We have a university group that needs an autonomous underwater vehicle. It has to search ponds and reservoirs for marked platforms, homing on an acoustic beacon. It's a one-off to order, one this year, so don't count on a second to pay for anything. Their students will service it with hand tools and want the computer and batteries out quickly between runs. Keep our materials and bought parts under $15,000, not counting the sensors and computer cards, which they supply.

It should survey at 1 m/s for 25 minutes on 12 V, turn on the spot, and hold depth and trim standing still. Sideways travel isn't needed. They'll work down to 10 m, mostly in fresh water with some sea trials, and the housings get proved at 1.5 times that pressure. If the power dies it must float up by itself. A swimmer must be able to stop all propulsion by hand while the computer keeps running. Swimmers also hold it, so no sharp edges, and guard the rim of any propeller that stands outside the body. It travels in a van rack, 2.1 m long and 950 mm wide, and must stay under 70 kg ready to dive. It's craned in by two lifting points, each good for 1,750 N.

Their sealed sensors are a Doppler velocity log (130 mm across, 174 long, 2.6 kg) and an altimeter (44 x 245 mm), both looking down, a sonar (50 x 110 mm) looking sideways, and four hydrophones (10 x 133 mm). There's also a video camera that looks down and isn't sealed. Inside go four PC/104 cards, 90 x 96 mm, and a compass board.

# The design

**What the water asks**

At 10 m the pressure is 0.098 MPa, and the proof is 0.147 MPa. For drag I take 0.1 m² of frontal area and a coefficient of 1: ½ x 1,000 x 0.1 x 1² = 50 N at 1 m/s. That is an estimate for the first tow test. Structural loads are 120 N on each main propeller, 40 N on each vertical one and 1,750 N on each lifting eye.

**Two small dry hulls in a flooded frame**

One dry body is the obvious layout, but dry volume has to be paid for in weight. The body's section is 0.059 m². Over the 1.48 m between the vertical thrusters that is 88 litres, so it would need about 88 kg to sink. The limit is 70 kg. So the electronics and batteries stay dry in two 168.3 mm tubes, the motors and the camera have small sealed cases of their own, and the rest floods.

Tubes end to end would add about 740 mm to a 1,830 mm vehicle, well over the rack's 2.1 m. Side by side, even touching, two tubes and two main thruster guards take 2 x 168.3 + 2 x 307.1 = 951 mm, with no clearance at all. Stacked 220 mm apart they leave the width at 847 mm. The batteries go in the lower tube, where their 8.8 kg rights the vehicle.

**Steering while standing still**

Rudders and planes need water flowing past them, so they can't hold depth at rest. Two main thrusters 540 mm apart give surge and yaw. Two vertical ones, in ducts 1,484 mm apart at the ends, give heave and pitch.

A main propeller is 270 mm across. At standstill it pushes with about 108 N for 2 N m at 1,000 rpm, which is the motor's peak. The rated 1.3 N m gives 108 x 1.3 / 2 = 70 N, against 25 N needed at survey speed. At half the diameter the ideal power for 108 N doubles from 105 to 210 W. That is all that 2 N m at 1,000 rpm gives, before losses. The large propeller therefore runs directly on the shaft, without a gearbox.

In an open duct a vertical propeller gives an estimated 13 N at its motor's rated 0.15 N m, and 21 N at 0.24 N m against a peak of 0.4. Each duct has two finger grilles, with an estimated loss coefficient of 0.7 each. At the same power they cut the pair's 26 N to about 26 / (1 + 2 x 0.7)^(2/3) = 14.5 N. That still holds down a vehicle that is 1 per cent light, about 5 to 6 N.

Both main propellers are of one hand, so one spare fits either side. The price is heel. With 54 kg and 23 mm between the centres of buoyancy and mass, 4 N m of torque leans it by asin(4 / (54 x 9.81 x 0.023)) = 19 degrees at full thrust.

**Holding the pods**

Each main motor has a steel tube, which closes the magnets' flux, between two aluminium bells. Its shaft runs in two 6000 bearings behind two lip seals. A wave spring preloads the bearings with 160 N, more than the 120 N thrust. The vertical motors are built alike, with one lip seal, 626 bearings and 50 N against 40 N.

A 28 mm aluminium stem with an 18 mm bore carries the pod and its lead. Thrust acts 164 mm from the clamp: 120 x 164 / 1,787 mm³ = 11 MPa. At the neck by the pod it is 120 x 39.5 / 512 = 9 MPa. A block on the frame holds the guard ring's front edge, so the pod can't turn on its stem.

**Keeping water out of plain pipe**

The hulls are 6-inch PVC pipe with a 7.1 mm wall: cheap, proof against corrosion, and easily turned. With a modulus of 2.8 GPa, ν of 0.38 and D as the mean diameter, a long tube buckles at 2E/(1-ν²) x (t/D)³ = 0.56 MPa. At the 6.65 mm wall of the seal bore it is 0.46 MPa, three times the proof pressure.

Pipe bores vary, so the ends are bored to 155 mm for the caps. Our lathe takes 500 mm, so each hull is a 496 mm middle with two cemented ends. Every cap has two O-rings, squeezed 18 per cent.

**One pull for the computer and batteries**

Both bow caps sit on one 6 mm end plate, and both trays hang on those caps. Two M8 jack screws and two latches hold the module, and blind-mate connectors part at the far end. No outside lead has to be unplugged.

Two caps on one plate would fight two hulls that aren't exactly 220 mm apart. So the lower cap is dowelled to the plate, and the upper one floats 0.3 mm across and 1.5 mm up and down each way.

**Power, stop and leads**

A survey draws an estimated 25 A, so 25 minutes takes 10.4 Ah. Two 12 Ah lead-acid blocks give about 13 Ah at that rate. Lithium would be lighter, but the vehicle carries steel ballast anyway, and lead costs less. A separate 5 Ah block feeds the electronics.

A magnet on a strap holds a reed switch closed through the hull wall. Pulled off, it drops the motors' 80 A relay and disables the four drivers, while the computer stays on. Full thrust on all four motors takes 76 A. That is 38 A through each battery's 40 A fuse if the two share equally, a thin margin, so the controller allows it for only 30 s.

The main motors' leads have 4 mm² cores and run aft between the hulls to 50 A connectors. One yellow cable links the hulls at the bow.

**Sensors and trim**

Two decks between the stern rails carry the sensors, and the camera has its own PVC housing. Rigid foam and steel plates set the trim. Eleven 130 g plates suit fresh water. Sea water adds about 25 g of lift per litre, or 1.5 kg on some 60 litres. Twelve more plates, 1.4 kg under water, nearly cancel it. The studs are long enough for them.

**Making one**

Nothing here needs a mould. Most plates are laser-cut 6061 aluminium with holes drilled in jigs; rods and rails are sawn bar. Propellers, duct grilles, nose, tail and pod ends are printed in nylon powder, as a laminate or casting would need a pattern for one piece. The covers are ABS sheet, bent hot. The guards are rolled aluminium strip, welded.

**Assembly and service**

The frame goes together first, then the pods, whose leads are laid aft before their plugs are potted on. The hulls are banded in, and the finished bow and stern modules slide into them. Covers and fairings go on after a vacuum test. To charge, open the vents, release the bow latches and jack the module out. The stern module also needs the main motors unplugged. To clear weed from a vertical propeller, take off the nose or tail, then the grille's three screws.

**Check against the brief**

- 1 m/s for 25 minutes: to be tested; the estimate is 13 / 25 = 0.52 h, or 31 minutes. At top speed, about 1.4 m/s, it lasts only some 15 minutes.
- 12 V: met; all three batteries are 12 V blocks, the motors' two in parallel.
- Turning on the spot, holding depth and trim: to be tested.
- 10 m and the 1.5 times proof: to be tested.
- Fresh and sea water: ballast room met; trim to be tested. Corrosion in the sea isn't settled: stainless screws and bands sit on bare aluminium, and the motors' steel tubes have only paint. The frame and the motor cases need zinc anodes before the sea trials; the model has none yet.
- Floating up without power: to be tested; the margin is only 1 per cent.
- Stop by hand with the computer running: provided, to be tested.
- Guards: met; the rings cover the rims, with 15 mm from blade tip to ring. The rings are open at both ends, so fingers can still reach the blades there. Grilles on the rings would spoil the survey: four of 1 mm wires 10 mm apart, each over 0.07 m² and with an estimated loss coefficient of 0.14, add 4 x 0.14 x ½ x 1,000 x 0.07 x 1² = 20 N. That is 40 per cent more drag, and the running time has only 24 per cent in hand. So a label on the upper hull beside each ring tells the swimmer to pull off the stop magnet before taking hold. A label doesn't remove the hazard, so this stays open: we must ask the buyer whether swimmers can be kept to that rule, or whether he'd give up running time for grilles. Each vertical duct has a grille at both ends that keeps fingers off the blades: its bars leave gaps of 8 mm, and it lies some 50 mm or more from the nearest blade. Those grilles cost some thrust and catch weed, so holding depth has to be tested with them on.
- Edges: to be tested by hand on the finished vehicle. The guard rings and end plates are chamfered, the rails are rounded, and the smaller frame plates and the duct grilles are to be tumbled; the ends of the steel bands need a look. Each band's tail is cut short once the band is tight, filed round, and covered with a rubber cap that is cemented on.
- Rack: met, 1,830 x 847 mm against 2,100 x 950 mm.
- Under 70 kg: to be weighed. The design mass is 54 kg; with every part and the ballast it may reach 62 kg, or 64 kg with the plates for sea water.
- Lifting points, 1,750 N: to be tested. The 10 mm eye sees 0.318 x 1,750 x 25 / 98 = 142 MPa, and each side of its band, which leaves the eye's base 58 degrees from the vertical, 875 / (cos 58° x 25 x 0.8) = 83 MPa plus its tightening. The narrower band that passes the load from the hull to the frame sees up to 875 / (13 x 0.8) = 84 MPa. At 62 kg, 1,750 N is slightly under three times the weight. These sums take a pull straight up, but the bridle's legs lean 51 and 37 degrees from the vertical, and only the bands' grip stops the eyes from sliding along the hull. The slanting pull has to be worked out before the test, or a spreader bar added.
- Customer's sensors and cards: all placed.
- Quick service with hand tools: provided by the bow module; the time is to be tested.
- $15,000: not costed; the parts list has to be priced before anything is ordered. PVC pipe, lead-acid batteries, brushed motors and mould-free parts serve it.

The camera's foot is the lowest point, 56 mm below the lower hull, so ashore the vehicle stands in a wooden cradle. Two plywood frames under the lifting eyes, 500 mm wide, carry the lower hull 100 mm off the floor, which leaves 44 mm under the camera. Most of the mass lies above that hull, so straps from both ends of each frame to the eye above keep the vehicle from rolling. With the bow module out, the centre of mass moves to near the after frame, so the battens that join the frames run on 300 mm past it. The model shows neither the cradle, which stays ashore, nor the rubber caps, as the bands' tails are cut to suit.

design.py (build123d, millimetres) builds the pieces and their assembly, and ends with product, the parts list, where each made piece names the folder of its shop programs. Part 1 of 5:

FILE: design.py
"""ORCA-V: a twin-hull autonomous underwater vehicle with two side and two vertical thrusters."""

import functools
import math
from typing import NamedTuple

from build123d import *

# The bow is at -y and the port side at +x; the camera's foot is the lowest point.

# ---- Hulls
MID = 250  # height of the frame's middle and of the main thrusters
HULL_UP = 110  # each hull's axis lies this far from the middle
UPPER, LOWER = MID + HULL_UP, MID - HULL_UP
PIPE_D, PIPE_WALL, PIPE_L = 168.3, 7.1, 720  # 6-inch schedule 40
PIPE_R, PIPE_BORE_R = PIPE_D / 2, PIPE_D / 2 - PIPE_WALL
PIPE_LEAST_BORE = 152  # ASTM D1785 allows a bore of 152.1 to 154.3
HULL_SEAM_Y, LAP_L, LAP_R, LAP_PLAY = 248, 25, 80.6, 0.05  # the lathe takes 500, so the pipe's ends are bored apart and cemented on
SEAL_BORE, SEAL_LAND, SEAL_MOUTH = 155, 34, 4.5  # cleans up any pipe
RAMP_ANGLE = 15  # of the lead-ins that O-rings ride over
CAP_FLANGE, CAP_L = 10, 42
CAP_FLOOR, CAP_POCKET_R = 16, 58
CAP_PLAY, CAP_GROOVES, CAP_RING, CAP_GLAND, CAP_GROOVE_W = 0.2, (19, 27), (148.8, 3.53), 2.9, 4.8  # AS568-257 rings
CAP_SCREW_R = 67
CAP_DOWEL, CAP_DOWEL_ANGLES, CAP_DOWEL_PLAY = (5, 12), (60, 120), 0.1  # the lower cap is dowelled to its end plate
BUSH_D, BUSH_FLANGE, BUSH_END_PLAY, BUSH_FLOAT = 10, (16, 2), 0.2, (0.3, 1.5)  # the upper cap floats so far across and up, and finds its own hull
PORT_AT, PORT_D, PORT_PITCH = 26, 12.7, 1.27  # 1/2-20 UNF connector ports
POWER_PORT_D, POWER_PORT_PITCH = 19.05, 25.4 / 16  # 3/4-16 UNF for the main motors' connectors
PLUG_END, SOCKET_TAIL = 50, 24  # a mated connector's reach outside and inside its cap
POWER_SHELL, POWER_SLEEVE_D, POWER_NECK = (30, 30), 38, 34  # a 50 A connector; its plug's neck stands out at a right angle
HULL_END = PIPE_L / 2 + CAP_FLANGE
BAND_Y, BAND_W, BAND_T = 308, 13, 0.8
LIFT_Y, LIFT_BAND_W = 259, 25
EYE_WIRE, EYE_R, EYE_LEG = 10, 25, 18
EYE_BASE_L, EYE_BASE_W, EYE_BASE_T = 76, 22, 8
KNOT = (0, 65, 725)  # the legs of the lifting bridle meet above the centre of mass
ROPE_D, FERRULE, FERRULES_AT = 14, (18, 18), (130, 175)
KNOT_R, KNOT_TURNS, BIGHT_L = 20, 2, 130
HOOK_WIRE, HOOK_L, HOOK_BOWL_R, HOOK_EYE_R, HOOK_NOSE_L = 8, 88, 21, 14, 16
STRAP_ANGLE, STRAP_W, STRAP_T, STRAP_Y = 35, 25, 1.5, (-227, 146)
HOOK_TAPE_T = 1
TAB_L, TAB_T = 55, 2.5
MAGNET_Y, MAGNET_D, MAGNET_L = -152, 15, 36
LABEL_ANGLE, LABEL_T, LABEL_Y = 66, 0.5, (-160, -40)  # a warning on the upper hull beside each main propeller's ring
FLOAT_Y, FLOAT_SIZE, FLOAT_EYE, FLOAT_EYE_UP = -12, (46, 30, 84), (14, 5), 15

# ---- Middle frame
EDGE_BREAK, FINGER_D = 0.4, 15  # pieces too large for the tumbler are chamfered so much, also round openings wider than a finger
ROD_D, ROD_X, ROD_Z, ROD_HOLE = 16, 76, 42, 16.25
CRADLE_W, CRADLE_H, CRADLE_T, CRADLE_Y = 180, 170, 8, 325
SEAT_R = PIPE_R + 0.02
CABLE_SLOT = (70, 26)
SADDLE_T, SADDLE_Y, SADDLE_LOBE, SADDLE_H = 12, (-230, 292), 14, 116
LINK_T, LINK_R, LINK_Y, LINK_SCREW_Z = 10, 12, (-200, -138), 22.5
BLOCK_Y, BLOCK_BOSS_Y, BLOCK_H, BLOCK_BOSS_H, BLOCK_BASE, BLOCK_CORNER = (-207, -123), -185, 58, 32, 6, 6
BLOCK_BOSS_CORNER, BLOCK_BOSS_BLEND = 11, 4
SHROUD_SCREW_Y = (-149, -131)
STEM_Y, STEM_D, STEM_BORE, STEM_INNER_X = 104, 28, 18, 76
BAY_L, BAY_H, BAY_T, BAY_SCREW_Z = 138, 64, 12, 16
CLAMP_D, CLAMP_T, CLAMP_BOLT_R, CLAMP_SLIT, CLAMP_SEAT = 72, 24, 25, 2, 14
CLAMP_BAND_W, CLAMP_BAND_Z, CLAMP_BAND_ANGLE = 8, 7, 103

# ---- End frames
PLATE_T, PLATE_R, PLATE_WINDOW = 6, 81, 110
WAIST_X, WAIST_Z = 68, (28, 55)
END_ROD_D, END_ROD_X, END_ROD_Z = 14, 72.5, 72
FRAME_START = HULL_END + PLATE_T
BOW_DUCT_Y, STERN_DUCT_Y = -636, 848
POST_W, POST_T, POST_H, POST_LIGHTENING = 20, 12, 210, (13.5, 43)
WEIGHT_Z, FAIRING_SCREW_Z = 95, 63
BOW_ROD_L = -BOW_DUCT_Y - POST_T / 2 - FRAME_START
RAIL_W, RAIL_H, RAIL_L = 10, 16, STERN_DUCT_Y - POST_T / 2 - FRAME_START
RAIL_HOLES_Y, RAIL_HOLE_D = range(405, 811, 15), 7
RAIL_CORNER = 0.5  # the flat bar is drawn with rounded edges
LATCH_BLOCK = (22, 32, 48)
LATCH_SCREW_AT, LATCH_SCREW_Z, LATCH_BASE_T = 36, 10.5, 2
KEEPER_T, KEEPER_W, KEEPER_FOOT, KEEPER_H, KEEPER_SLOT = 3, 28, 24, 28, (12, 14, 22)
KEEPER_X, KEEPER_SCREW_X, KEEPER_SCREW_Z = 73, 57, 7
PLATE_SLOT = (60, 44)  # the main motors' plugs pass it when the stern module comes off
JACK_AT, JACK_L, JACK_PLAY, KEY_D, KEY_L = (38, 22), 55, 0.2, 8, 60  # two captive screws draw a module in, to 10 N m, and jack it out
JACK_WASHER, JACK_NUT_T = (8.4, 16, 1.6), 4
STOP_D, STOP_BORE, STOP_THREAD, STOP_NUT_ROOM, STOP_TOMMY_D = 22, 8.5, (14, 1), (17.5, 11), 4  # the sleeves that the jack screws run in
INSERT_D, INSERT_PITCH, INSERT_L = 12, 1.5, 15  # a solid thread insert for M8
BALLAST_T, BALLAST_R, BALLAST_W, BALLAST_DROP, BALLAST_STUD_AT = 6, 79, 96, 44, (24, 57.5)  # below the lower hull's axis
BALLAST_PLATES, BALLAST_STUDS_L = (9, 2), (105, 75)  # bow and stern, in fresh water; the studs take the 14 and 9 plates of sea water
BALLAST_NUT_T = 5.2

# ---- Covers and fairings
COVER_T, COVER_START = 3, HULL_END + 0.5
COVER_R = PIPE_R - COVER_T
COVER_ARC, BELLY_ARC = 92, 74  # degrees to each side of the crown
STRINGER_ANGLE = 50
BOW_COVER_SCREWS, STERN_COVER_SCREWS, STRINGER_PAST = (411, 502), (411, 745), 14
STROBE_Y, STROBE_D, STROBE_PORT, STROBE_SCREW_Y, STROBE_SCREW_ANGLE = 543, 44, 52, 508, 7
STROBE_PLATE_W, STROBE_PLATE_ARC, STROBE_PLATE_T = 13, 13, 1.5
STROBE_SIDE_SCREW = (-30, 548)  # degrees from the crown, and y
FAIRING_R, FAIRING_WALL, NOSE_TIP_WALL = 86, 3, 9
NOSE_Y, TAIL_Y = -622, 838
# Height from the middle, and length beyond the open edge
NOSE_ROWS = ((0, 236), (22, 237), (44, 241), (66, 249), (88, 253), (110, 240), (128, 219), (145, 195), (160, 168), (173, 139), (183, 107), (190, 75))
TAIL_ROWS = ((0, 117), (22, 117), (44, 117), (66, 117), (88, 117), (110, 116), (128, 112), (145, 102), (160, 85), (173, 61), (183, 39), (190, 21))
NOSE_FULLNESS, TAIL_FULLNESS = (1.2, 2.1), (2, 2.2)  # exponents of the waterlines, across and along
DUCT_D, DUCT_WALL, DUCT_CROWN, DUCT_PLAY = 125, 4.8, 83, 0.4
STERN_RIM = 167  # the stern duct's after half is cut square, at this height from the middle
DUCT_LEAD_Z, LEAD_HOLE, PLUG_HOLE, LEAD_SLIT = 120, 10, 22, 7  # a thruster's plug passes the larger hole
GRILLE_Z, GRILLE_R, GRILLE_RIM, GRILLE_T, GRILLE_SCREW_ANGLES = 150, 57, 3, 8, (0, 180, 270)  # the screws are reached with the fairing off
GRILLE_BAR, GRILLE_PITCH, GRILLE_BARS, GRILLE_CROSS, GRILLE_BOSS = 2, 10, 10, 36, (14, 9)  # the gaps are 8 wide, to keep fingers out
BOW_FOAM_W, BOW_FOAM_Y, BOW_FOAM_Z, FOAM_LEAD_D = 124, (-600, -506), (-105, 150), 25
STERN_FOAM, STERN_FOAM_Y, STERN_FOAM_REBATE = (130, 174, 112), 667, (20, 25.5)
DECK_FOAM, DECK_FOAM_Y, DECK_FOAM_STEP = (120, 152, 70), 676, (60, 35)  # the step clears the sonar
MID_FOAM = (124, 256, 96)
NOSE_FOAM_LEVEL, TAIL_FOAM_LEVEL = 128, 74  # from the open edges; with the other foam they carry the ballast
MAIN_LEAD_D, MAIN_LEAD_X, LIFT_LEAD_D = 11, 16, 6.5  # wet cables of 2 x 4 and 2 x 1 mm2

# ---- Main thrusters; z runs along the pod from the face behind the propeller
POD_X, POD_Y, POD_R, POD_BORE_R = 270, -50, 45, 41
POD_TUBE = (28, 132)
POD_SPIGOT, POD_BELL_END, POD_TIP = 12, 180, 282
SEAT_PRESS, SEAT_SLIDE = 0.003, 0.011  # on the radius: the inner rings are tight on the shaft, and both bells slide off the outer rings
PIN_PRESS, SEAL_PRESS, LIP_PRESS = 0.02, 0.2, 0.5  # on the diameter
TRACK_UNDER, SEAL_LEAD_IN = 0.2, 1  # the lips run on a track so much thinner than the journal, which the bearing passes untouched
# A wave spring behind each rear bearing presses harder than the propeller pushes: bore, outside, strip and fitted height
MAIN_SPRING, LIFT_SPRING, SPRING_WAVES = (21, 25.5, 0.8, 2.8), (14, 18.5, 0.3, 1.6), 3
SPIGOT_PLAY, CASE_CORD, CASE_GLAND, CASE_GROOVE_W = 0.04, 2, 1.55, 2.7
MAIN_BEARING, MAIN_SEAL, MAIN_BEARINGS_Z, MAIN_SEALS_Z = (10, 26, 8), (10, 22, 7), (18, 168), (3, 10)  # 6000 bearings
BRUSH_ROOM_R, TIE_R, TIE_SEAT = 28, 34, 17
NOSE_SPIGOT_R, POD_NOSE_WALL = 39, 4
STEM_Z, STEM_SEAT_R, STEM_THREAD, STEM_THREAD_L = STEM_Y - POD_Y, 42, (24, 1.5), 14.5
STEM_LEAD_IN = 2.5  # depth of the cone that leads the stem's O-ring into its gland
STEM_L = POD_X - STEM_SEAT_R - STEM_INNER_X
STEM_GLAND_THREAD, STEM_GLAND_THREAD_L, STEM_GLAND_H = (20, 1.5), 9, 25
# Distance from the pod's axis, trailing and leading edge, thickness
SKEG_ROWS = ((28, 146, 252, 10), (80, 119, 184, 7), (133, 89, 113, 4))
SHROUD_D, SHROUD_T, SHROUD_Z = 305, 2, (-105, 25)
SHROUD_SEAM, SHROUD_BEAD, SHROUD_BAND_W, SHROUD_BAND_T = 45, (4, 0.25), 58, 1  # the seam lies so many degrees below outboard
SHROUD_BAND_BREAK = 0.3
COLLAR_D, COLLAR_Z, COLLAR_PLAY = 100, (22, 62), 0.35
STRUT_T, STRUT_TIP_Z = 3, (-34, 21)
PROP_GAP, PROP_PIN_DEPTH = 2, 4
MAIN_HUB = (43, 39, 53)  # radius at the back and at the face, length
MAIN_NUT_ROOM_R, MAIN_PROP_SEAT = 18, 34
HUB_RIBS, HUB_RIB = 6, (6, 2, 14)
MAIN_PITCH, MAIN_RAKE = 85, 4
BLADE_EDGE = 0.9  # the thinnest that prints
# Radius, the angles of the two edges, and thickness
MAIN_BLADE = ((34, 2, 122, 9), (52, 0, 100, 8), (70, -2, 73, 6.6), (88, -5, 51, 5.2), (104, -9, 34, 4.2), (119, -12, 18, 3), (130, -12, 5, 2), (135, -8, -3, 1.2))
PROP_ANGLES = (197, 62)

# ---- Vertical thrusters; z runs up from the face behind the propeller
LIFT_R, LIFT_BORE_R, LIFT_TUBE, LIFT_SPIGOT, LIFT_TOP = 25, 21, (18, 134), 18, 144
LIFT_MIDDLE = sum(LIFT_TUBE) / 2
LIFT_BEARING, LIFT_SEAL, LIFT_BEARINGS_Z, LIFT_SEAL_Z = (6, 19, 6), (6, 16, 7), (10, 116), 2  # 626 bearings
LIFT_SCREW_IN, LIFT_GROOVE_IN, LIFT_LEAD_R = 6.5, 14, 14.5
LIFT_RELIEF = (0.6, 9.5)  # the bore is so much wider on the radius for so long, and the O-ring passes the screw holes untouched
LIFT_HUB, LIFT_PITCH = (14, 12, 20), 64  # coarse enough for the 1.45 m/s that full thrust drives through the open duct
LIFT_BLADE = ((10, -6, 74, 6), (21, 12, 56, 4.6), (32, 19, 49, 3.4), (43, 23, 45, 2.4), (51, 25, 43, 1.7), (56, 27, 41, 1.3))
MOTOR_CLAMP_T, MOTOR_CLAMP_Z, MOTOR_CLAMP_R, MOTOR_CLAMP_ARM = 8, 28, 31, 10
MOTOR_CLAMP_GAP, MOTOR_CLAMP_LUG, MOTOR_CLAMP_SCREW_R = 4, 6, 36

# ---- Stern sensors
DECK_T, DECK_W, DECK_Z = 5, 2 * END_ROD_X + RAIL_W, END_ROD_Z - RAIL_H / 2
LOWER_DECK_Y, UPPER_DECK_Y = (602, 777), (497, 777)
LOWER_DECK_SCREWS, UPPER_DECK_SCREWS = (615, 765), (510, 765)
STAY_D, STAY_X, STAY_Y, DECK_LEAD_Y = 10, 54, 768, 762
PREAMP, PREAMP_Y = (40, 26, 20), 748
CAMERA_Y, CAMERA_D, CAMERA_WALL = 540, 114.3, 6  # 4-inch schedule 40
CAMERA_FOOT, CAMERA_FOOT_SPIGOT, CAMERA_LID, CAMERA_LID_PLUG = 24, 14, 8, 26
CAMERA_SEAT_R, LID_CORD, LID_GLAND, LID_GROOVE_W = 52, 3.5, 2.8, 4.8
LID_RELIEF = (1, 10.5)  # the seat is so much wider on the radius for so long, and the O-ring passes the screw holes untouched
CAMERA_TOP = MID + DECK_Z - DECK_T
CAMERA_TUBE_L = CAMERA_TOP - CAMERA_LID - CAMERA_FOOT
WINDOW_D, WINDOW_T, WINDOW_CLEAR, CAMERA_SCREW_R, LID_SCREW_R = 70, 8, 50, 34, 32
DVL_Y, DVL_D, DVL_H, DVL_SCREW_AT, DVL_BANDS_Z = 700, 130, 174, 30, (60, 90)
HYDROPHONE_D, HYDROPHONE_Z = 10, (2, 135)
HYDROPHONE_AT = (DVL_D + HYDROPHONE_D) / 2 / math.sqrt(2)
SONAR_D, SONAR_X, SONAR_Y, SONAR_Z, SONAR_CLAMP_X, SONAR_CLAMP_T = 50, (-18, 92), 627, MID - 20, 22, 10
ALTIMETER_D, ALTIMETER_X, ALTIMETER_Z, ALTIMETER_BANDS_Z = 44, 44, (45, 290), (85, 178)
ALTIMETER_Y = CAMERA_Y - math.sqrt(((CAMERA_D + ALTIMETER_D) / 2) ** 2 - ALTIMETER_X**2)

# ---- Trays; y runs aft from the bow cap's inner face
TRAY_T, TRAY_W, TRAY_H, TRAY_L, TRAY_BEND, TRAY_DROP = 1.5, 106, 22, 626, 2, 50
TRAY_START, TRAY_TAB_W, TRAY_TAB_H, TRAY_SCREW = 6, 60, 19, (20, 12)
CHEEK_H, CHEEK_Y = 88, (22, 82)  # the sides rise to gussets at the cap
CHEEK_BLOCK_T, CHEEK_BLOCK_L, CHEEK_BLOCK_Z, CHEEK_BLOCK_NOTCH = 12, 21, (5, 103), (7, 14)
CHEEK_BOLT_Z, CHEEK_SCREW_Y, CHEEK_SCREWS_Z = 96, 13, (16, 80)
TRAY_Y = -HULL_END + CAP_L
GUIDE_T, GUIDE_PLAY, GUIDE_INNER_R, GUIDE_MOUTH, GUIDE_SCREW_X, REED_R, REED_D = 8, 0.3, 66, 60, 20, 68, 6
GUIDE_R, REAR_GUIDE_Y = PIPE_LEAST_BORE / 2 - GUIDE_PLAY, 483
LOWER_GUIDES, UPPER_GUIDES = (REAR_GUIDE_Y,), (MAGNET_Y - TRAY_Y, REAR_GUIDE_Y)
RUNNER_Y, RUNNER_SCREWS_Y, RUNNER_TIP = (REAR_GUIDE_Y + GUIDE_T / 2, 600), (497, 522), 3
MOTOR_BATTERY, LOGIC_BATTERY = (98, 151, 95), (70, 90, 101)  # 12 Ah and 5 Ah blocks
MOTOR_POLE, LOGIC_POLE = (22, -62), (22, 32)
BATTERIES_AT = ((0, 96.5), (0, 249.5), (-14, 372))  # the relay stands beside the narrow one
LOGIC_STRAP_W, LOGIC_STRAP_Y = 20, 369  # between the fuse and the relay's nut
BATTERY_STOP = (52, 10, 6)
BATTERY_STOP_Y = BATTERIES_AT[2][1] + (LOGIC_BATTERY[1] + BATTERY_STOP[1]) / 2
FUSE_HOLDER, FUSE_HOLDER_AT = (26, 30, 13), (18, -30)
RELAY_AT, FAN_AT = (35.5, 403), (0, 312)
RELAY_EAR, FAN_EAR = 19, 22
SHELF_L, SHELF_SOCKET_Y = 26, 18  # forward from the stern cap's inner face
DRAWER, DRAWER_NOSE, DRAWER_GAP, DRAWER_SCREW_X = (58, 20, 20), (34, 12, 12), 2, 23  # a blind-mate connector joins each tray to its stern cap
DRAWER_Y = -2 * TRAY_Y - SHELF_SOCKET_Y - DRAWER_GAP - DRAWER[1]
BOARD_T, STANDOFF_H, CARD_STANDOFF_H, TALL_SPACER = 1.6, 10, 14, 50
DRIVER_BOARD, DRIVERS_Y, XT60_H, XT60_PITCH = (92, 56), (517, 575), 28, 7.2  # a mated XT60 with its solder cups
POWER_BOARD, POWER_Y, POWER_STUD_H = (92, 60), 448, 10
SUPPLY_BOARD, SUPPLY_Y = (92, 72), 243
COMPASS_BOARD, COMPASS_Y = (50, 63), 560  # far from the batteries, the fan and the switch magnets
BOARD_HOLE_IN = 4.5
CARD, CARDS_Y, CARD_SPACER, CARD_PIN_L = (90, 96), 394, 15.24, 10.5  # PC/104
DRIVER_TERMINALS = {"supply": (-37, 0), "motor": (37, 0), "signal": (0, 23)}
POWER_TERMINALS = {"rail": (-4, -2), "minus": (30, -18), "relay": (39.5, -2), "link": (8, -24),
                   "bow": (27, 22), "stern": (-27, 22), "starboard": (9, 22), "port": (-9, 22)}
FUSES_AT, FUSE_PEG_D = {"stern": (-30.5, 6), "port": (-15, 6), "starboard": (7, 6), "bow": (23.5, 6)}, 2.4  # the pegs of four ATO fuse holders
SUPPLY_TERMINALS = {"supply": (28, -28), "link": (0, -30), "kill": (-22, -30), "start": (-31, -30), "computer": (28, 28), "serial": (0, 30),
                    "fan": (-24, 30), "sensors": (-40, 12)}
CARD_HOLES = ((-40, -43), (40, -43), (-36.2, 42.8), (37.5, 42.8))  # PC/104

# ---- Metric threads
PITCH = {3: 0.5, 4: 0.7, 5: 0.8, 6: 1, 8: 1.25}
CLEARANCE = {3: 3.4, 4: 4.5, 5: 5.5, 6: 6.6, 8: 9}
CAP_HEAD = {3: (5.5, 2.5), 4: (7, 3), 5: (8.5, 4), 6: (10, 5)}  # head and key
SMALL_KEY = {3: 2, 4: 2.5, 5: 3}
DRILL_POINT = 0.3  # height of a 118 degree point, in diameters

X, Y, Z = Vector(1, 0, 0), Vector(0, 1, 0), Vector(0, 0, 1)
BASED = (Align.CENTER, Align.CENTER, Align.MIN)
HUNG = (Align.CENTER, Align.CENTER, Align.MAX)


# ---------------------------------------------------------------- Features
class Holes(NamedTuple):
    """Like holes, drilled along one way. With a pitch they are tapped at d; blind ones are drilled on past the thread."""

    points: list
    along: Vector
    d: float
    depth: float
    pitch: float = 0
    blind: bool = False
    sink: float = 0
    flat: bool = False
    reamed: bool = False

    @property
    def core(self):
        steps = 20 if self.d - self.pitch <= 13 else 4  # stock drills in a millimetre
        return round((self.d - self.pitch) * steps) / steps

    @property
    def core_depth(self):
        return self.depth + 3 * self.pitch


def clear(points, along, m, depth):
    return Holes(points, along, CLEARANCE[m], depth)


def sunk(points, along, m, depth):
    return Holes(points, along, CLEARANCE[m], depth, sink=round(2.24 * m + 0.2, 1))


def tapped(points, along, m, depth, blind=True):
    return Holes(points, along, m, depth, PITCH[m], blind)


def seats(*groups, out=0.0):
    """A place at the mouth of each hole, z pointing out of it; a countersunk head lies a little below the face."""
    return [Location(Plane(Vector(p) - h.along * (out - 0.1 * bool(h.sink)), z_dir=-h.along)) for h in groups for p in h.points]


def drill(*groups):
    """Cuts the holes from the part being built."""
    for h in groups:
        mouths = [Location(Plane(p, z_dir=-h.along)) for p in h.points]
        with Locations(*mouths):
            Cylinder(h.d / 2, h.depth, align=HUNG, mode=Mode.SUBTRACT)
            if h.sink:
                Cone(0, h.sink / 2, h.sink / 2, align=HUNG, mode=Mode.SUBTRACT)
            if h.blind:
                Cylinder(h.core / 2, h.core_depth, align=HUNG, mode=Mode.SUBTRACT)
                with Locations((0, 0, -h.core_depth)):
                    Cone(0, h.core / 2, DRILL_POINT * h.core, align=HUNG, mode=Mode.SUBTRACT)


def polar(r, angle, z=0.0):
    return Vector(r * math.cos(math.radians(angle)), r * math.sin(math.radians(angle)), z)


def corners(x, y, z=0.0):
    return [(a * x, b * y, z) for b in (1, -1) for a in (1, -1)]


def radial(kind, r, z, angles, *sizes, **more):
    """Holes that point at the z axis."""
    return [kind([polar(r, a, z)], -polar(1, a), *sizes, **more) for a in angles]


def section(points, plane=Plane.XZ):
    """A closed outline of straight lines; on the XZ plane its points are (radius, z)."""
    return plane * Face(Wire.make_polygon([Vector(*p) for p in points]))


def ring(inner, outer, z0, z1):
    return section([(inner, z0), (outer, z0), (outer, z1), (inner, z1)])


class Turned(NamedTuple):
    """A turned shape: outside and inside as (radius, z) with z rising, and grooves as (root radius, middle z, width)."""

    outside: list
    inside: list
    grooves: tuple = ()


def turn(shape):
    """Revolves a turned shape in the part being built, and cuts its grooves."""
    revolve(section(shape.outside + shape.inside[::-1]), Axis.Z)
    for root, z, width in shape.grooves:
        revolve(ring(root, root + 8, z - width / 2, z + width / 2), Axis.Z, mode=Mode.SUBTRACT)


def belt(circles, grow=0.0):
    """The face inside a band drawn tight round circles (x, y, r), which are listed counter-clockwise."""
    pairs = list(zip(circles, circles[1:] + circles[:1]))
    normals = [math.degrees(math.atan2(b[1] - a[1], b[0] - a[0]) - math.acos((a[2] - b[2]) / math.dist(a[:2], b[:2]))) for a, b in pairs]
    on = lambda c, angle: Vector(c[0], c[1]) + polar(c[2] + grow, angle)
    edges = []
    for k, (a, b) in enumerate(pairs):
        first, last = normals[k - 1], normals[k]
        if a[2] + grow:
            edges.append(Edge.make_three_point_arc(on(a, first), on(a, first + (last - first) % 360 / 2), on(a, last)))
        edges.append(Edge.make_line(on(a, last), on(b, last)))
    return Face(Wire(edges))


def open_loops(face):
    """A flat face's outline, and those of its windows that a finger enters."""
    return [face.outer_wire(), *(loop for loop in face.inner_wires() if loop.bounding_box().size.X > FINGER_D)]


def arch(inner, outer, half_angle, y=0.0):
    """An arc of a ring about the y axis, with its crown toward +z."""
    at = lambda r, angle: Vector(r * math.sin(math.radians(angle)), y, r * math.cos(math.radians(angle)))
    arcs = [Edge.make_three_point_arc(*(at(r, a) for a in (-half_angle, 0, half_angle))) for r in (inner, outer)]
    return Face(Wire(arcs + [Edge.make_line(at(inner, a), at(outer, a)) for a in (-half_angle, half_angle)]))


def crown(r, angle, y):
    """A point on a cylinder about the y axis, so many degrees from its crown toward +x."""
    return Vector(r * math.sin(math.radians(angle)), y, r * math.cos(math.radians(angle)))


# ---------------------------------------------------------------- Hulls
SEAL_R, HULL_END_L = SEAL_BORE / 2, PIPE_L / 2 - HULL_SEAM_Y + LAP_L


def ramp(rise):
    """The length of a lead-in that rises so much."""
    return rise / math.tan(math.radians(RAMP_ANGLE))


def hull_tube_shape(bore_r=PIPE_BORE_R):
    socket = [(bore_r, HULL_SEAM_Y - LAP_L), (LAP_R, HULL_SEAM_Y - LAP_L), (LAP_R, HULL_SEAM_Y - 0.5), (LAP_R + 0.5, HULL_SEAM_Y)]
    return Turned([(PIPE_R, -HULL_SEAM_Y), (PIPE_R, HULL_SEAM_Y)], [(r, -z) for r, z in socket[::-1]] + socket)


def hull_end_shape(bore_r=PIPE_BORE_R):
    spigot_r, land = LAP_R - LAP_PLAY, HULL_END_L - SEAL_LAND
    return Turned(
        [(spigot_r - 0.5, 0), (spigot_r, 0.5), (spigot_r, LAP_L), (PIPE_R, LAP_L), (PIPE_R, HULL_END_L)],
        [(bore_r, 0), (bore_r, land - ramp(SEAL_R - bore_r)), (SEAL_R, land), (SEAL_R, HULL_END_L - SEAL_MOUTH), (SEAL_R + SEAL_MOUTH / ramp(1), HULL_END_L)],
    )


def make_hull_tube():
    """Pipe, with a socket in each end."""
    with BuildPart() as tube:
        turn(hull_tube_shape())
    return tube.part


def make_hull_end():
    """A length of the same pipe, bored round and smooth for the cap's O-rings."""
    with BuildPart() as end:
        turn(hull_end_shape())
    return end.part


CAP_PLUG_R = SEAL_R - CAP_PLAY
CAP_SHAPE = Turned(
    [(PIPE_R - 0.5, 0), (PIPE_R, 0.5), (PIPE_R, CAP_FLANGE), (CAP_PLUG_R, CAP_FLANGE), (CAP_PLUG_R, CAP_L - 4), (CAP_PLUG_R - 1.4, CAP_L)],
    [(0, 0), (0, CAP_FLOOR), (CAP_POCKET_R, CAP_FLOOR), (CAP_POCKET_R, CAP_L - 1), (CAP_POCKET_R + 1, CAP_L)],
    [(SEAL_R - CAP_GLAND, z, CAP_GROOVE_W) for z in CAP_GROOVES],
)
CAP_PORTS = Holes(corners(PORT_AT, PORT_AT), Z, PORT_D, CAP_FLOOR, PORT_PITCH)
POWER_PORTS = Holes(CAP_PORTS.points[:2], Z, POWER_PORT_D, CAP_FLOOR, POWER_PORT_PITCH)
CAP_DOWEL_HOLES = Holes([polar(CAP_SCREW_R, a) for a in CAP_DOWEL_ANGLES], Z, CAP_DOWEL[0] + CAP_DOWEL_PLAY, 8, blind=True)
CAP_PLATE_HOLES = tapped([polar(CAP_SCREW_R, a) for a in range(0, 360, 90)], Z, 5, 13)
CAP_TRAY_HOLES = tapped([(s * TRAY_SCREW[0], -TRAY_DROP - TRAY_SCREW[1], CAP_L) for s in (1, -1)], -Z, 4, 12)
CHEEK_BOLT_X = TRAY_W / 2 - TRAY_T - CHEEK_BLOCK_T / 2
CAP_CHEEK_HOLES = tapped([(s * CHEEK_BOLT_X, CHEEK_BOLT_Z - TRAY_DROP, CAP_L) for s in (1, -1)], -Z, 5, 13)
CAP_FIXINGS = [CAP_PLATE_HOLES, CAP_DOWEL_HOLES, CAP_TRAY_HOLES, CAP_CHEEK_HOLES]
CAP_HOLES, POWER_CAP_HOLES = [CAP_PORTS, *CAP_FIXINGS], [POWER_PORTS, CAP_PORTS._replace(points=CAP_PORTS.points[2:]), *CAP_FIXINGS]


def cap_with(holes):
    """A plug with two radial O-rings."""
    with BuildPart() as cap:
        turn(CAP_SHAPE)
        drill(*holes)
    return cap.part


def make_hull_cap():
    return cap_with(CAP_HOLES)


def make_power_cap():
    """The lower stern cap, whose upper ports take the main motors' connectors."""
    return cap_with(POWER_CAP_HOLES)


BUSH_L = PLATE_T + BUSH_END_PLAY
BUSH_H = BUSH_L + BUSH_FLANGE[1]
BUSH_SHAPE = Turned(
    [(BUSH_D / 2 - 0.3, 0), (BUSH_D / 2, 0.3), (BUSH_D / 2, BUSH_L), (BUSH_FLANGE[0] / 2, BUSH_L), (BUSH_FLANGE[0] / 2, BUSH_H)],
    [(CLEARANCE[5] / 2, 0), (CLEARANCE[5] / 2, BUSH_H)],
)


def make_cap_bush():
    """Longer than the end plate is thick, so that the screw is tight and the cap still floats."""
    with BuildPart() as bush:
        turn(BUSH_SHAPE)
    return bush.part


EYE_BASE_HOLES = Holes([(0, s * EYE_R, EYE_BASE_T) for s in (1, -1)], -Z, EYE_WIRE + 0.1, EYE_BASE_T)


def eye_base_outline():
    with BuildSketch() as outline:
        RectangleRounded(EYE_BASE_W, EYE_BASE_L, 6)
    return outline.sketch


def make_eye_base():
    with BuildPart() as base:
        extrude(eye_base_outline(), EYE_BASE_T)
        drill(EYE_BASE_HOLES)
    return base.part


def make_lift_eye():
    """A U of rod whose legs are welded into the base."""
    with BuildPart() as eye:
        with BuildLine(Plane.YZ):
            Line((-EYE_R, 0), (-EYE_R, EYE_LEG))
            ThreePointArc((-EYE_R, EYE_LEG), (0, EYE_LEG + EYE_R), (EYE_R, EYE_LEG))
            Line((EYE_R, EYE_LEG), (EYE_R, 0))
        with BuildSketch(Plane((0, -EYE_R, 0))):
            Circle(EYE_WIRE / 2)
        sweep()
    return eye.part


# ---------------------------------------------------------------- Middle frame
def cut_hull_seats():
    """In a sketch across the frame: the seats of both hulls, and the slot for the motor leads between them."""
    with Locations((0, HULL_UP), (0, -HULL_UP)):
        Circle(SEAT_R, mode=Mode.SUBTRACT)
    SlotOverall(*CABLE_SLOT, mode=Mode.SUBTRACT)


def cradle_outline():
    with BuildSketch() as outline:
        RectangleRounded(CRADLE_W, CRADLE_H, 3)
        cut_hull_seats()
    return outline.sketch


def set_screw_holes(edge, t, m):
    return [tapped([(s * edge, z, t / 2) for z in (ROD_Z, -ROD_Z)], -s * X, m, edge - ROD_X, blind=False) for s in (1, -1)]


ROD_SCREW_HOLES = clear(corners(ROD_X, ROD_Z, CRADLE_T), -Z, 6, CRADLE_T)
CRADLE_KEEPER_HOLES = tapped(corners(KEEPER_SCREW_X, KEEPER_SCREW_Z, CRADLE_T), -Z, 4, CRADLE_T, blind=False)
JACKS_AT, KEY_AT = [(s * JACK_AT[0], s * JACK_AT[1]) for s in (1, -1)], (JACK_AT[0], -JACK_AT[1])
CRADLE_STOP_HOLES = Holes([(*p, CRADLE_T) for p in JACKS_AT], -Z, STOP_THREAD[0], CRADLE_T, STOP_THREAD[1])
CRADLE_KEY_HOLE = clear([(*KEY_AT, CRADLE_T)], -Z, KEY_D, CRADLE_T)  # a module that is upside down butts with its key pin
END_CRADLE_HOLES = [ROD_SCREW_HOLES, CRADLE_KEEPER_HOLES, CRADLE_STOP_HOLES, CRADLE_KEY_HOLE]


def make_end_cradle():
    with BuildPart() as cradle:
        extrude(cradle_outline(), CRADLE_T)
        drill(*END_CRADLE_HOLES)
    return cradle.part


STOP_L, STOP_RELIEF_W = HULL_END - CRADLE_Y - CRADLE_T, 2 * STOP_THREAD[1]
STOP_FLOOR = STOP_L - STOP_NUT_ROOM[1]
INSERT_HOLE = Holes([(0, 0, STOP_FLOOR)], -Z, INSERT_D, INSERT_L + 2, INSERT_PITCH, blind=True)
STOP_TOMMY_HOLE = Holes([(STOP_D / 2, 0, STOP_TOMMY_D)], -X, STOP_TOMMY_D, STOP_D)
STOP_SHAPE = Turned(
    [(STOP_THREAD[0] / 2 - 0.8, -CRADLE_T), (STOP_THREAD[0] / 2, 0.8 - CRADLE_T), (STOP_THREAD[0] / 2, 0), (STOP_D / 2, 0), (STOP_D / 2, STOP_L - 0.3),
     (STOP_D / 2 - 0.3, STOP_L)],
    [(STOP_BORE / 2, -CRADLE_T), (STOP_BORE / 2, STOP_FLOOR), (STOP_NUT_ROOM[0] / 2, STOP_FLOOR), (STOP_NUT_ROOM[0] / 2, STOP_L - 0.5),
     (STOP_NUT_ROOM[0] / 2 + 0.5, STOP_L)],
    [(STOP_THREAD[0] / 2 - 0.7 * STOP_THREAD[1], -STOP_RELIEF_W / 2, STOP_RELIEF_W)],
)


def make_stop_sleeve():
    """Carries a jack screw's thread. Its rim is faced to meet the end plate as the caps seat, so that further tightening doesn't reach the cradle."""
    with BuildPart() as stop:
        turn(STOP_SHAPE)
        drill(INSERT_HOLE, STOP_TOMMY_HOLE)
    return stop.part


BAY_SCREW_HOLES = clear(corners(ROD_X, BAY_SCREW_Z, CRADLE_T), -Z, 5, CRADLE_T)
CRADLE_SET_HOLES = set_screw_holes(CRADLE_W / 2, CRADLE_T, 4)
MID_CRADLE_HOLES = [Holes(corners(ROD_X, ROD_Z, CRADLE_T), -Z, ROD_HOLE, CRADLE_T), BAY_SCREW_HOLES, *CRADLE_SET_HOLES]


def make_mid_cradle():
    with BuildPart() as cradle:
        extrude(cradle_outline(), CRADLE_T)
        drill(*MID_CRADLE_HOLES)
    return cradle.part


def saddle_outline():
    with BuildSketch() as outline:
        Rectangle(2 * ROD_X + 4, SADDLE_H)
        with GridLocations(2 * ROD_X, 2 * ROD_Z, 2, 2):
            RectangleRounded(2 * SADDLE_LOBE, SADDLE_H - 2 * ROD_Z, 10)
        cut_hull_seats()
    return outline.sketch


SADDLE_SET_HOLES = set_screw_holes(ROD_X + SADDLE_LOBE, SADDLE_T, 3)
SADDLE_HOLES = [Holes(corners(ROD_X, ROD_Z, SADDLE_T), -Z, ROD_HOLE, SADDLE_T), *SADDLE_SET_HOLES]


def make_saddle():
    with BuildPart() as saddle:
        extrude(saddle_outline(), SADDLE_T)
        drill(*SADDLE_HOLES)
    return saddle.part


def end_holes(length, m, depth):
    return [tapped([(0, 0, 0)], Z, m, depth), tapped([(0, 0, length)], -Z, m, depth)]


def bar(d, length, holes):
    with BuildPart() as rod:
        with BuildSketch():
            Circle(d / 2)
        extrude(amount=length)
        drill(*holes)
    return rod.part


FRAME_ROD_HOLES = end_holes(2 * CRADLE_Y, 6, 15)


def make_frame_rod():
    return bar(ROD_D, 2 * CRADLE_Y, FRAME_ROD_HOLES)


def link_outline():
    with BuildSketch() as outline:
        SlotCenterToCenter(2 * ROD_Z, 2 * LINK_R, rotation=90)
    return outline.sketch


LINK_HOLES = [
    Holes([(0, s * ROD_Z, LINK_T) for s in (1, -1)], -Z, ROD_HOLE, LINK_T),
    tapped([(LINK_R, s * LINK_SCREW_Z, LINK_T / 2) for s in (1, -1)], -X, 4, 12),
]


def make_shroud_link():
    with BuildPart() as link:
        extrude(link_outline(), LINK_T)
        drill(*LINK_HOLES)
    return link.part


BLOCK_T = POD_X - SHROUD_D / 2 - ROD_X - LINK_R
BLOCK_BASE_HOLES = clear([(y - BLOCK_Y[0], s * LINK_SCREW_Z, BLOCK_BASE) for y in LINK_Y for s in (1, -1)], -Z, 4, BLOCK_BASE)
BLOCK_BOSS_HOLES = tapped([(y - BLOCK_Y[0], 0, BLOCK_T) for y in SHROUD_SCREW_Y], -Z, 5, 13)


def block_outline(start, height, corner):
    with BuildSketch() as outline:
        with Locations((start - BLOCK_Y[0], 0)):
            RectangleRounded(BLOCK_Y[1] - start, height, corner, align=(Align.MIN, Align.CENTER))
    return outline.sketch


def make_shroud_block():
    """Steadies the shroud's front edge against the frame rods."""
    with BuildPart() as block:
        extrude(block_outline(BLOCK_Y[0], BLOCK_H, BLOCK_CORNER), BLOCK_BASE)
        extrude(block_outline(BLOCK_BOSS_Y, BLOCK_BOSS_H, BLOCK_BOSS_CORNER), BLOCK_T)
        fillet(block.faces().sort_by(Axis.Z)[-1].edges(), BLOCK_BOSS_BLEND)
        drill(BLOCK_BASE_HOLES, BLOCK_BOSS_HOLES)
    return block.part


CLAMP_BOLT_ANGLES = (0, 180, 270)


def thruster_plate_outline():
    with BuildSketch() as outline:
        Rectangle(BAY_L, BAY_H)
        Circle(STEM_D / 2 + 0.5, mode=Mode.SUBTRACT)
    return outline.sketch


THRUSTER_PLATE_HOLES = [
    tapped([polar(CLAMP_BOLT_R, a, BAY_T) for a in CLAMP_BOLT_ANGLES], -Z, 5, BAY_T, blind=False),
    *[tapped([(s * BAY_L / 2, z, BAY_T / 2) for z in (BAY_SCREW_Z, -BAY_SCREW_Z)], -s * X, 5, 14) for s in (1, -1)],
]


def make_thruster_plate():
    with BuildPart() as plate:
        extrude(thruster_plate_outline(), BAY_T)
        drill(*THRUSTER_PLATE_HOLES)
    return plate.part


CLAMP_BORE_R = STEM_D / 2 + 0.02
CLAMP_SHAPE = Turned(
    [(CLAMP_D / 2 - 0.5, 0), (CLAMP_D / 2, 0.5), (CLAMP_D / 2, CLAMP_T - 2), (CLAMP_D / 2 - 2, CLAMP_T)],
    [(CLAMP_BORE_R, 0), (CLAMP_BORE_R, CLAMP_T - 1), (CLAMP_BORE_R + 1, CLAMP_T)],
)
CLAMP_BOLT_HOLES = clear([polar(CLAMP_BOLT_R, a, CLAMP_T) for a in CLAMP_BOLT_ANGLES], -Z, 5, CLAMP_T)
CLAMP_BOLT_POCKETS = Holes(CLAMP_BOLT_HOLES.points, -Z, 10, 5.5, flat=True)
CLAMP_MOUTH = [(CLAMP_D / 2, CLAMP_BOLT_R, CLAMP_T / 2)]
CLAMP_PINCH_HOLES = [
    Holes(CLAMP_MOUTH, -X, 11, CLAMP_D / 2 - CLAMP_SEAT, flat=True),
    tapped([(CLAMP_SEAT, CLAMP_BOLT_R, CLAMP_T / 2)], -X, 6, CLAMP_SEAT + 30, blind=False),
    Holes([(CLAMP_SEAT, CLAMP_BOLT_R, CLAMP_T / 2)], -X, CLEARANCE[6], CLAMP_SEAT + CLAMP_SLIT / 2, flat=True),
]


def make_stem_clamp():
    """A slit collar that grips the pod's stem."""
    with BuildPart() as clamp:
        turn(CLAMP_SHAPE)
        drill(CLAMP_BOLT_HOLES, CLAMP_BOLT_POCKETS, *CLAMP_PINCH_HOLES)
        Box(CLAMP_SLIT, CLAMP_D, CLAMP_T, align=(Align.CENTER, Align.MIN, Align.MIN), mode=Mode.SUBTRACT)
    return clamp.part


# ---------------------------------------------------------------- End frames
UPPER_CAP_SCREWS, LOWER_CAP_SCREWS = [[polar(CAP_SCREW_R, a) + Y * z for a in range(0, 360, 90)] for z in (HULL_UP, -HULL_UP)]


def end_plate_outline():
    with BuildSketch() as outline:
        SlotCenterToCenter(2 * HULL_UP, 2 * PLATE_R, rotation=90)
        for s in (1, -1):
            notch = [(PLATE_R, WAIST_Z[1]), (WAIST_X, WAIST_Z[0]), (WAIST_X, -WAIST_Z[0]), (PLATE_R, -WAIST_Z[1])]
            Polygon(*[(s * x, s * y) for x, y in notch], align=None, mode=Mode.SUBTRACT)
        with Locations((0, HULL_UP), (0, -HULL_UP)):
            Circle(PLATE_WINDOW / 2, mode=Mode.SUBTRACT)
        with Locations(*UPPER_CAP_SCREWS):
            SlotOverall(BUSH_D + 2 * BUSH_FLOAT[1], BUSH_D + 2 * BUSH_FLOAT[0], rotation=90, mode=Mode.SUBTRACT)
        SlotOverall(*PLATE_SLOT, mode=Mode.SUBTRACT)
    return outline.sketch


STRINGER_AT = crown(COVER_R - END_ROD_D / 2, STRINGER_ANGLE, 0)
LATCH_BLOCK_X, LATCH_BLOCK_SCREW_Z = WAIST_X - LATCH_BLOCK[0] / 2, 8
PLATE_CAP_HOLES = clear([p + Z * PLATE_T for p in LOWER_CAP_SCREWS], -Z, 5, PLATE_T)
PLATE_DOWEL_HOLES = Holes([p + Vector(0, -HULL_UP, PLATE_T) for p in CAP_DOWEL_HOLES.points], -Z, CAP_DOWEL[0] - PIN_PRESS, PLATE_T, reamed=True)
BALLAST_STUDS_AT = [(s * BALLAST_STUD_AT[0], -BALLAST_STUD_AT[1]) for s in (1, -1)]
PLATE_STUD_HOLES = tapped([(x, y - HULL_UP, PLATE_T) for x, y in BALLAST_STUDS_AT], -Z, 6, PLATE_T, blind=False)
PLATE_ROD_HOLES = sunk(corners(END_ROD_X, END_ROD_Z), Z, 5, PLATE_T)
PLATE_STRINGER_HOLES = sunk(corners(STRINGER_AT.X, HULL_UP + STRINGER_AT.Z), Z, 5, PLATE_T)
PLATE_LATCH_HOLES = clear(corners(LATCH_BLOCK_X, LATCH_BLOCK_SCREW_Z), Z, 5, PLATE_T)
PLATE_JACK_HOLES = clear([(*p, PLATE_T) for p in JACKS_AT], -Z, 8, PLATE_T)
PLATE_KEY_HOLE = Holes([(*KEY_AT, PLATE_T)], -Z, KEY_D - PIN_PRESS, PLATE_T, reamed=True)
END_PLATE_HOLES = [PLATE_CAP_HOLES, PLATE_DOWEL_HOLES, PLATE_STUD_HOLES, PLATE_ROD_HOLES, PLATE_STRINGER_HOLES, PLATE_LATCH_HOLES, PLATE_JACK_HOLES,
                   PLATE_KEY_HOLE]


def make_end_plate():
    """Carries two caps on one face and an end frame on the other; two jack screws draw it onto their stop sleeves, and two latches hold it there."""
    with BuildPart() as plate:
        extrude(end_plate_outline(), PLATE_T)
        chamfer([edge for face in plate.faces().filter_by(Plane.XY) for loop in open_loops(face) for edge in loop.edges()], EDGE_BREAK)
        drill(*END_PLATE_HOLES)
    return plate.part


def ballast_outline():
    """The origin lies on the lower hull's axis."""
    with BuildSketch() as outline:
        Circle(BALLAST_R)
        with Locations((0, -BALLAST_DROP)):
            Rectangle(BALLAST_W, BALLAST_R, align=(Align.CENTER, Align.MAX), mode=Mode.INTERSECT)
        fillet(outline.vertices(), 3)
        with Locations(*BALLAST_STUDS_AT):
            Circle(3.5, mode=Mode.SUBTRACT)
    return outline.sketch


def make_ballast_plate():
    """130 g of trim. Six come off, with the trim weights, for hull pipe of the thickest wall; twelve more go on for sea water."""
    with BuildPart() as plate:
        extrude(ballast_outline(), BALLAST_T)
    return plate.part


LATCH_HOLES = tapped([(LATCH_BLOCK[0] / 2, s * LATCH_SCREW_Z, LATCH_SCREW_AT) for s in (1, -1)], -X, 4, 10)
LATCH_BLOCK_HOLES = [tapped([(0, s * LATCH_BLOCK_SCREW_Z, 0) for s in (1, -1)], Z, 5, 12), LATCH_HOLES]


def make_latch_block():
    with BuildPart() as block:
        Box(*LATCH_BLOCK, align=BASED)
        drill(*LATCH_BLOCK_HOLES)
    return block.part


KEEPER_HOLES = clear([(KEEPER_SCREW_X - KEEPER_X, s * KEEPER_SCREW_Z, KEEPER_T) for s in (1, -1)], -Z, 4, KEEPER_T)


def make_latch_keeper():
    """An angle whose slot takes the latch's hook."""
    with BuildPart() as keeper:
        with BuildSketch(Plane.XZ) as angle:
            Polygon((-KEEPER_FOOT, 0), (0, 0), (0, KEEPER_H), (-KEEPER_T, KEEPER_H), (-KEEPER_T, KEEPER_T), (-KEEPER_FOOT, KEEPER_T), align=None)
            fillet(angle.vertices().sort_by_distance((0, 0))[0], 2 * KEEPER_T)
            fillet(angle.vertices().sort_by_distance((-KEEPER_T, KEEPER_T))[0], KEEPER_T)
        extrude(amount=KEEPER_W / 2, both=True)
        width, low, high = KEEPER_SLOT
        with Locations((0, 0, low)):
            Box(4 * KEEPER_T, width, high - low, align=BASED, mode=Mode.SUBTRACT)
        drill(KEEPER_HOLES)
    return keeper.part


BOW_ROD_HOLES = end_holes(BOW_ROD_L, 5, 16)


def make_bow_rod():
    return bar(END_ROD_D, BOW_ROD_L, BOW_ROD_HOLES)


RAIL_SCREWS_Y = sorted({*LOWER_DECK_SCREWS, *UPPER_DECK_SCREWS})
RAIL_HOLES = [
    *end_holes(RAIL_L, 5, 16),
    *[Holes([(s * RAIL_W / 2, 0, y - FRAME_START) for y in RAIL_HOLES_Y if y not in RAIL_SCREWS_Y], -s * X, RAIL_HOLE_D, depth,
            sink=RAIL_HOLE_D + 2 * EDGE_BREAK) for s, depth in ((1, RAIL_W), (-1, EDGE_BREAK))],
    clear([(0, RAIL_H / 2, y - FRAME_START) for y in RAIL_SCREWS_Y], -Y, 4, RAIL_H),
]


def make_stern_rail():
    with BuildPart() as rail:
        with BuildSketch():
            RectangleRounded(RAIL_W, RAIL_H, RAIL_CORNER)
        extrude(amount=RAIL_L)
        drill(*RAIL_HOLES)
    return rail.part

POST_ROD_HOLES = clear([(0, s * END_ROD_Z, POST_T / 2) for s in (1, -1)], -Z, 5, POST_T)
POST_DUCT_HOLES = sunk([(POST_W / 2, s * MOTOR_CLAMP_Z, 0) for s in (1, -1)], -X, 4, POST_W)
POST_FAIRING_HOLES = tapped([(POST_W / 2, s * FAIRING_SCREW_Z, 0) for s in (1, 0, -1)], -X, 4, 11)
POST_HOLES = [
    POST_ROD_HOLES,
    POST_DUCT_HOLES,
    POST_FAIRING_HOLES,
    Holes([(0, s * z, POST_T / 2) for z in POST_LIGHTENING for s in (1, -1)], -Z, 13, POST_T),
    tapped([(0, s * WEIGHT_Z, POST_T / 2) for s in (1, -1)], -Z, 5, POST_T, blind=False),
]


def make_post():
    """Joins the ends of two rods or rails, and carries the duct and the fairing."""
    with BuildPart() as post:
        Box(POST_W, POST_H, POST_T)
        drill(*POST_HOLES)
    return post.part


def stringer_length(screws):
    return screws[-1] + STRINGER_PAST - FRAME_START


def stringer_holes(screws):
    return [tapped([(0, 0, 0)], Z, 5, 16), tapped([(END_ROD_D / 2, 0, y - FRAME_START) for y in screws], -X, 4, END_ROD_D, blind=False)]


def make_bow_stringer():
    return bar(END_ROD_D, stringer_length(BOW_COVER_SCREWS), stringer_holes(BOW_COVER_SCREWS))


def make_stern_stringer():
    return bar(END_ROD_D, stringer_length(STERN_COVER_SCREWS), stringer_holes(STERN_COVER_SCREWS))


# ---------------------------------------------------------------- Covers and fairings
COVER_MEAN_R = COVER_R + COVER_T / 2


def duct_notch(duct_y):
    """The duct's outline on a cover, as (degrees from the crown, y)."""
    return [(math.degrees(math.asin(p.X / COVER_R)), duct_y + p.Y) for p in (polar(DUCT_D / 2 + DUCT_PLAY, a) for a in range(0, 360, 10))]


def strobe_port():
    return [(math.degrees(p.X / COVER_MEAN_R), STROBE_Y + p.Y) for p in (polar(STROBE_PORT / 2, a) for a in range(0, 360, 15))]


def cut_window(outline):
    """Cuts an outline from a cover square to its surface, as it was cut in the flat."""
    loops = [Edge.make_spline([Vector(z * math.tan(math.radians(a)), y, z) for a, y in outline], periodic=True, parameters=list(range(len(outline) + 1)))
             for z in (40, 90)]
    loft([Face(Wire([loop])) for loop in loops], ruled=True, mode=Mode.SUBTRACT)


def cover_holes(stations, angle=STRINGER_ANGLE, m=4, r=PIPE_R):
    return [clear([crown(r, s * angle, y) for y in stations], -crown(1, s * angle, 0), m, COVER_T + 1) for s in (1, -1)]


STROBE_HOLES = cover_holes([STROBE_SCREW_Y], STROBE_SCREW_ANGLE, 3)
STROBE_SIDE_HOLE = cover_holes([STROBE_SIDE_SCREW[1]], STROBE_SIDE_SCREW[0], 3)[0]
STROBE_PLATE_HOLES = cover_holes([STROBE_SCREW_Y], STROBE_SCREW_ANGLE, 3, PIPE_R + STROBE_PLATE_T)


def make_bow_cover():
    """The covers lie about the y axis, y counted from the middle of the hulls."""
    with BuildPart() as cover:
        extrude(arch(COVER_R, PIPE_R, COVER_ARC, COVER_START), -NOSE_Y - COVER_START, dir=Y)
        cut_window(duct_notch(-BOW_DUCT_Y))
        cut_window(strobe_port())
        drill(*cover_holes(BOW_COVER_SCREWS), *STROBE_HOLES, STROBE_SIDE_HOLE)
    return cover.part


def make_belly_cover():
    with BuildPart() as cover:
        extrude(arch(COVER_R, PIPE_R, BELLY_ARC, COVER_START), -NOSE_Y - COVER_START, dir=Y)
        cut_window(duct_notch(-BOW_DUCT_Y))
        drill(*cover_holes(BOW_COVER_SCREWS))
    return cover.part


def make_stern_cover():
    with BuildPart() as cover:
        extrude(arch(COVER_R, PIPE_R, COVER_ARC, COVER_START), TAIL_Y - COVER_START, dir=Y)
        cut_window(duct_notch(STERN_DUCT_Y))
        drill(*cover_holes(STERN_COVER_SCREWS))
    return cover.part


def make_strobe_plate():
    """Spreads the load of the strobe's two screws over the cover."""
    with BuildPart() as plate:
        extrude(arch(PIPE_R, PIPE_R + STROBE_PLATE_T, STROBE_PLATE_ARC, STROBE_SCREW_Y - STROBE_PLATE_W / 2), STROBE_PLATE_W, dir=Y)
        drill(*STROBE_PLATE_HOLES)
    return plate.part


def waterlines(rows, fullness, wall=0.0, tip=0.0):
    """Level sections of a fairing that points to -y from its open edge at y = 0. With a wall: those of the room inside."""
    r, faces = FAIRING_R - wall, []
    for height, length in [(-z, l) for z, l in rows[:0:-1]] + list(rows):
        rise = max(abs(height) - HULL_UP, 0) * r / FAIRING_R
        z, half = math.copysign(min(abs(height), HULL_UP) + rise, height), math.sqrt(r * r - rise * rise)
        side = [(half * (1 - s ** fullness[1]) ** (1 / fullness[0]), -s * (length - tip)) for s in (0, 0.15, 0.3, 0.45, 0.6, 0.73, 0.84, 0.92, 0.972)]
        points = [Vector(x, y + bool(wall) * (y == 0), z) for x, y in side + [(0, tip - length)] + [(-x, y) for x, y in side[::-1]]]
        curve = Edge.make_spline(points, parameters=[0, 15, 30, 45, 60, 74, 87, 97, 104, 109, 114, 121, 131, 144, 158, 173, 188, 203, 218])
        faces.append(Face(Wire([curve, Edge.make_line(points[-1], points[0])])))
    return faces


FAIRING_PAD_X, FAIRING_SEAT_X = DUCT_D / 2 + POST_W, FAIRING_R - 0.8


def fairing_holes(duct_y):
    return [clear([(s * FAIRING_SEAT_X, duct_y, k * FAIRING_SCREW_Z) for k in (1, 0, -1)], -s * X, 4, 4) for s in (1, -1)]


def fairing(rows, fullness, tip_wall, duct_y):
    """A shell that slides over the duct and is screwed through its pads to the posts."""
    with BuildPart() as shell:
        loft(waterlines(rows, fullness))
        with BuildPart(mode=Mode.SUBTRACT):
            loft(waterlines(rows, fullness, FAIRING_WALL, tip_wall))
            with Locations(*[(s * (FAIRING_PAD_X + 2), duct_y / 2, 0) for s in (1, -1)]):
                Box(4, POST_T + 2 - duct_y + 6, POST_H + 2, mode=Mode.SUBTRACT)
        with BuildSketch():
            with Locations((0, duct_y + DUCT_D / 2)):
                SlotCenterToCenter(DUCT_D, DUCT_D + 2 * DUCT_PLAY, rotation=90)
        extrude(amount=2 * HULL_UP, both=True, mode=Mode.SUBTRACT)
        with Locations(*seats(*fairing_holes(duct_y))):
            Cylinder(4.2, 2, align=BASED, mode=Mode.SUBTRACT)
        drill(*fairing_holes(duct_y))
    return shell.part


def make_nose():
    return fairing(NOSE_ROWS, NOSE_FULLNESS, NOSE_TIP_WALL, BOW_DUCT_Y - NOSE_Y)


def make_tail():
    return fairing(TAIL_ROWS, TAIL_FULLNESS, FAIRING_WALL, TAIL_Y - STERN_DUCT_Y)


def tip_foam(rows, fullness, tip_wall, level):
    """Poured into a fairing that stands on its tip, and cut back to a level."""
    with BuildPart() as foam:
        loft(waterlines(rows, fullness, FAIRING_WALL, tip_wall))
        split(bisect_by=Plane.XZ.offset(level))
    return foam.part


DUCT_GRILLE_HOLES = [h for z in (GRILLE_Z, -GRILLE_Z) for h in radial(sunk, DUCT_D / 2, z, GRILLE_SCREW_ANGLES, 4, DUCT_WALL + 1)]
DUCT_HOLES = [
    *DUCT_GRILLE_HOLES,
    *[clear([(s * DUCT_D / 2, 0, z) for z in (MOTOR_CLAMP_Z, -MOTOR_CLAMP_Z)], -s * X, 4, DUCT_WALL + 1) for s in (1, -1)],
    Holes([(0, DUCT_D / 2, DUCT_LEAD_Z)], -Y, PLUG_HOLE, DUCT_WALL + 2),
]


def make_bow_duct():
    """A pipe whose ends follow the round of the covers."""
    with BuildPart() as duct:
        with BuildSketch():
            Circle(DUCT_D / 2)
            Circle(DUCT_D / 2 - DUCT_WALL, mode=Mode.SUBTRACT)
        extrude(amount=HULL_UP + PIPE_R, both=True)
        with BuildSketch(Plane.XZ):
            SlotCenterToCenter(2 * HULL_UP, 2 * DUCT_CROWN, rotation=90)
        extrude(amount=DUCT_D, both=True, mode=Mode.INTERSECT)
        drill(*DUCT_HOLES)
    return duct.part


def make_stern_duct():
    pipe = make_bow_duct()
    with BuildPart() as duct:
        add(pipe)
        with Locations(*[(0, -DUCT_D / 2, s * (STERN_RIM + DUCT_D / 2)) for s in (1, -1)]):
            Box(2 * DUCT_D, DUCT_D, DUCT_D, mode=Mode.SUBTRACT)
    return duct.part


BOW_FOAM_T, BOW_FOAM_TROUGH_Z, BOW_FOAM_TROUGH_R = BOW_FOAM_Y[1] - BOW_FOAM_Y[0], BOW_FOAM_Y[1] - BOW_DUCT_Y, DUCT_D / 2 + 0.05
BOW_FOAM_HOLE = Holes([(0, DUCT_LEAD_Z, BOW_FOAM_T)], -Z, FOAM_LEAD_D, BOW_FOAM_T)
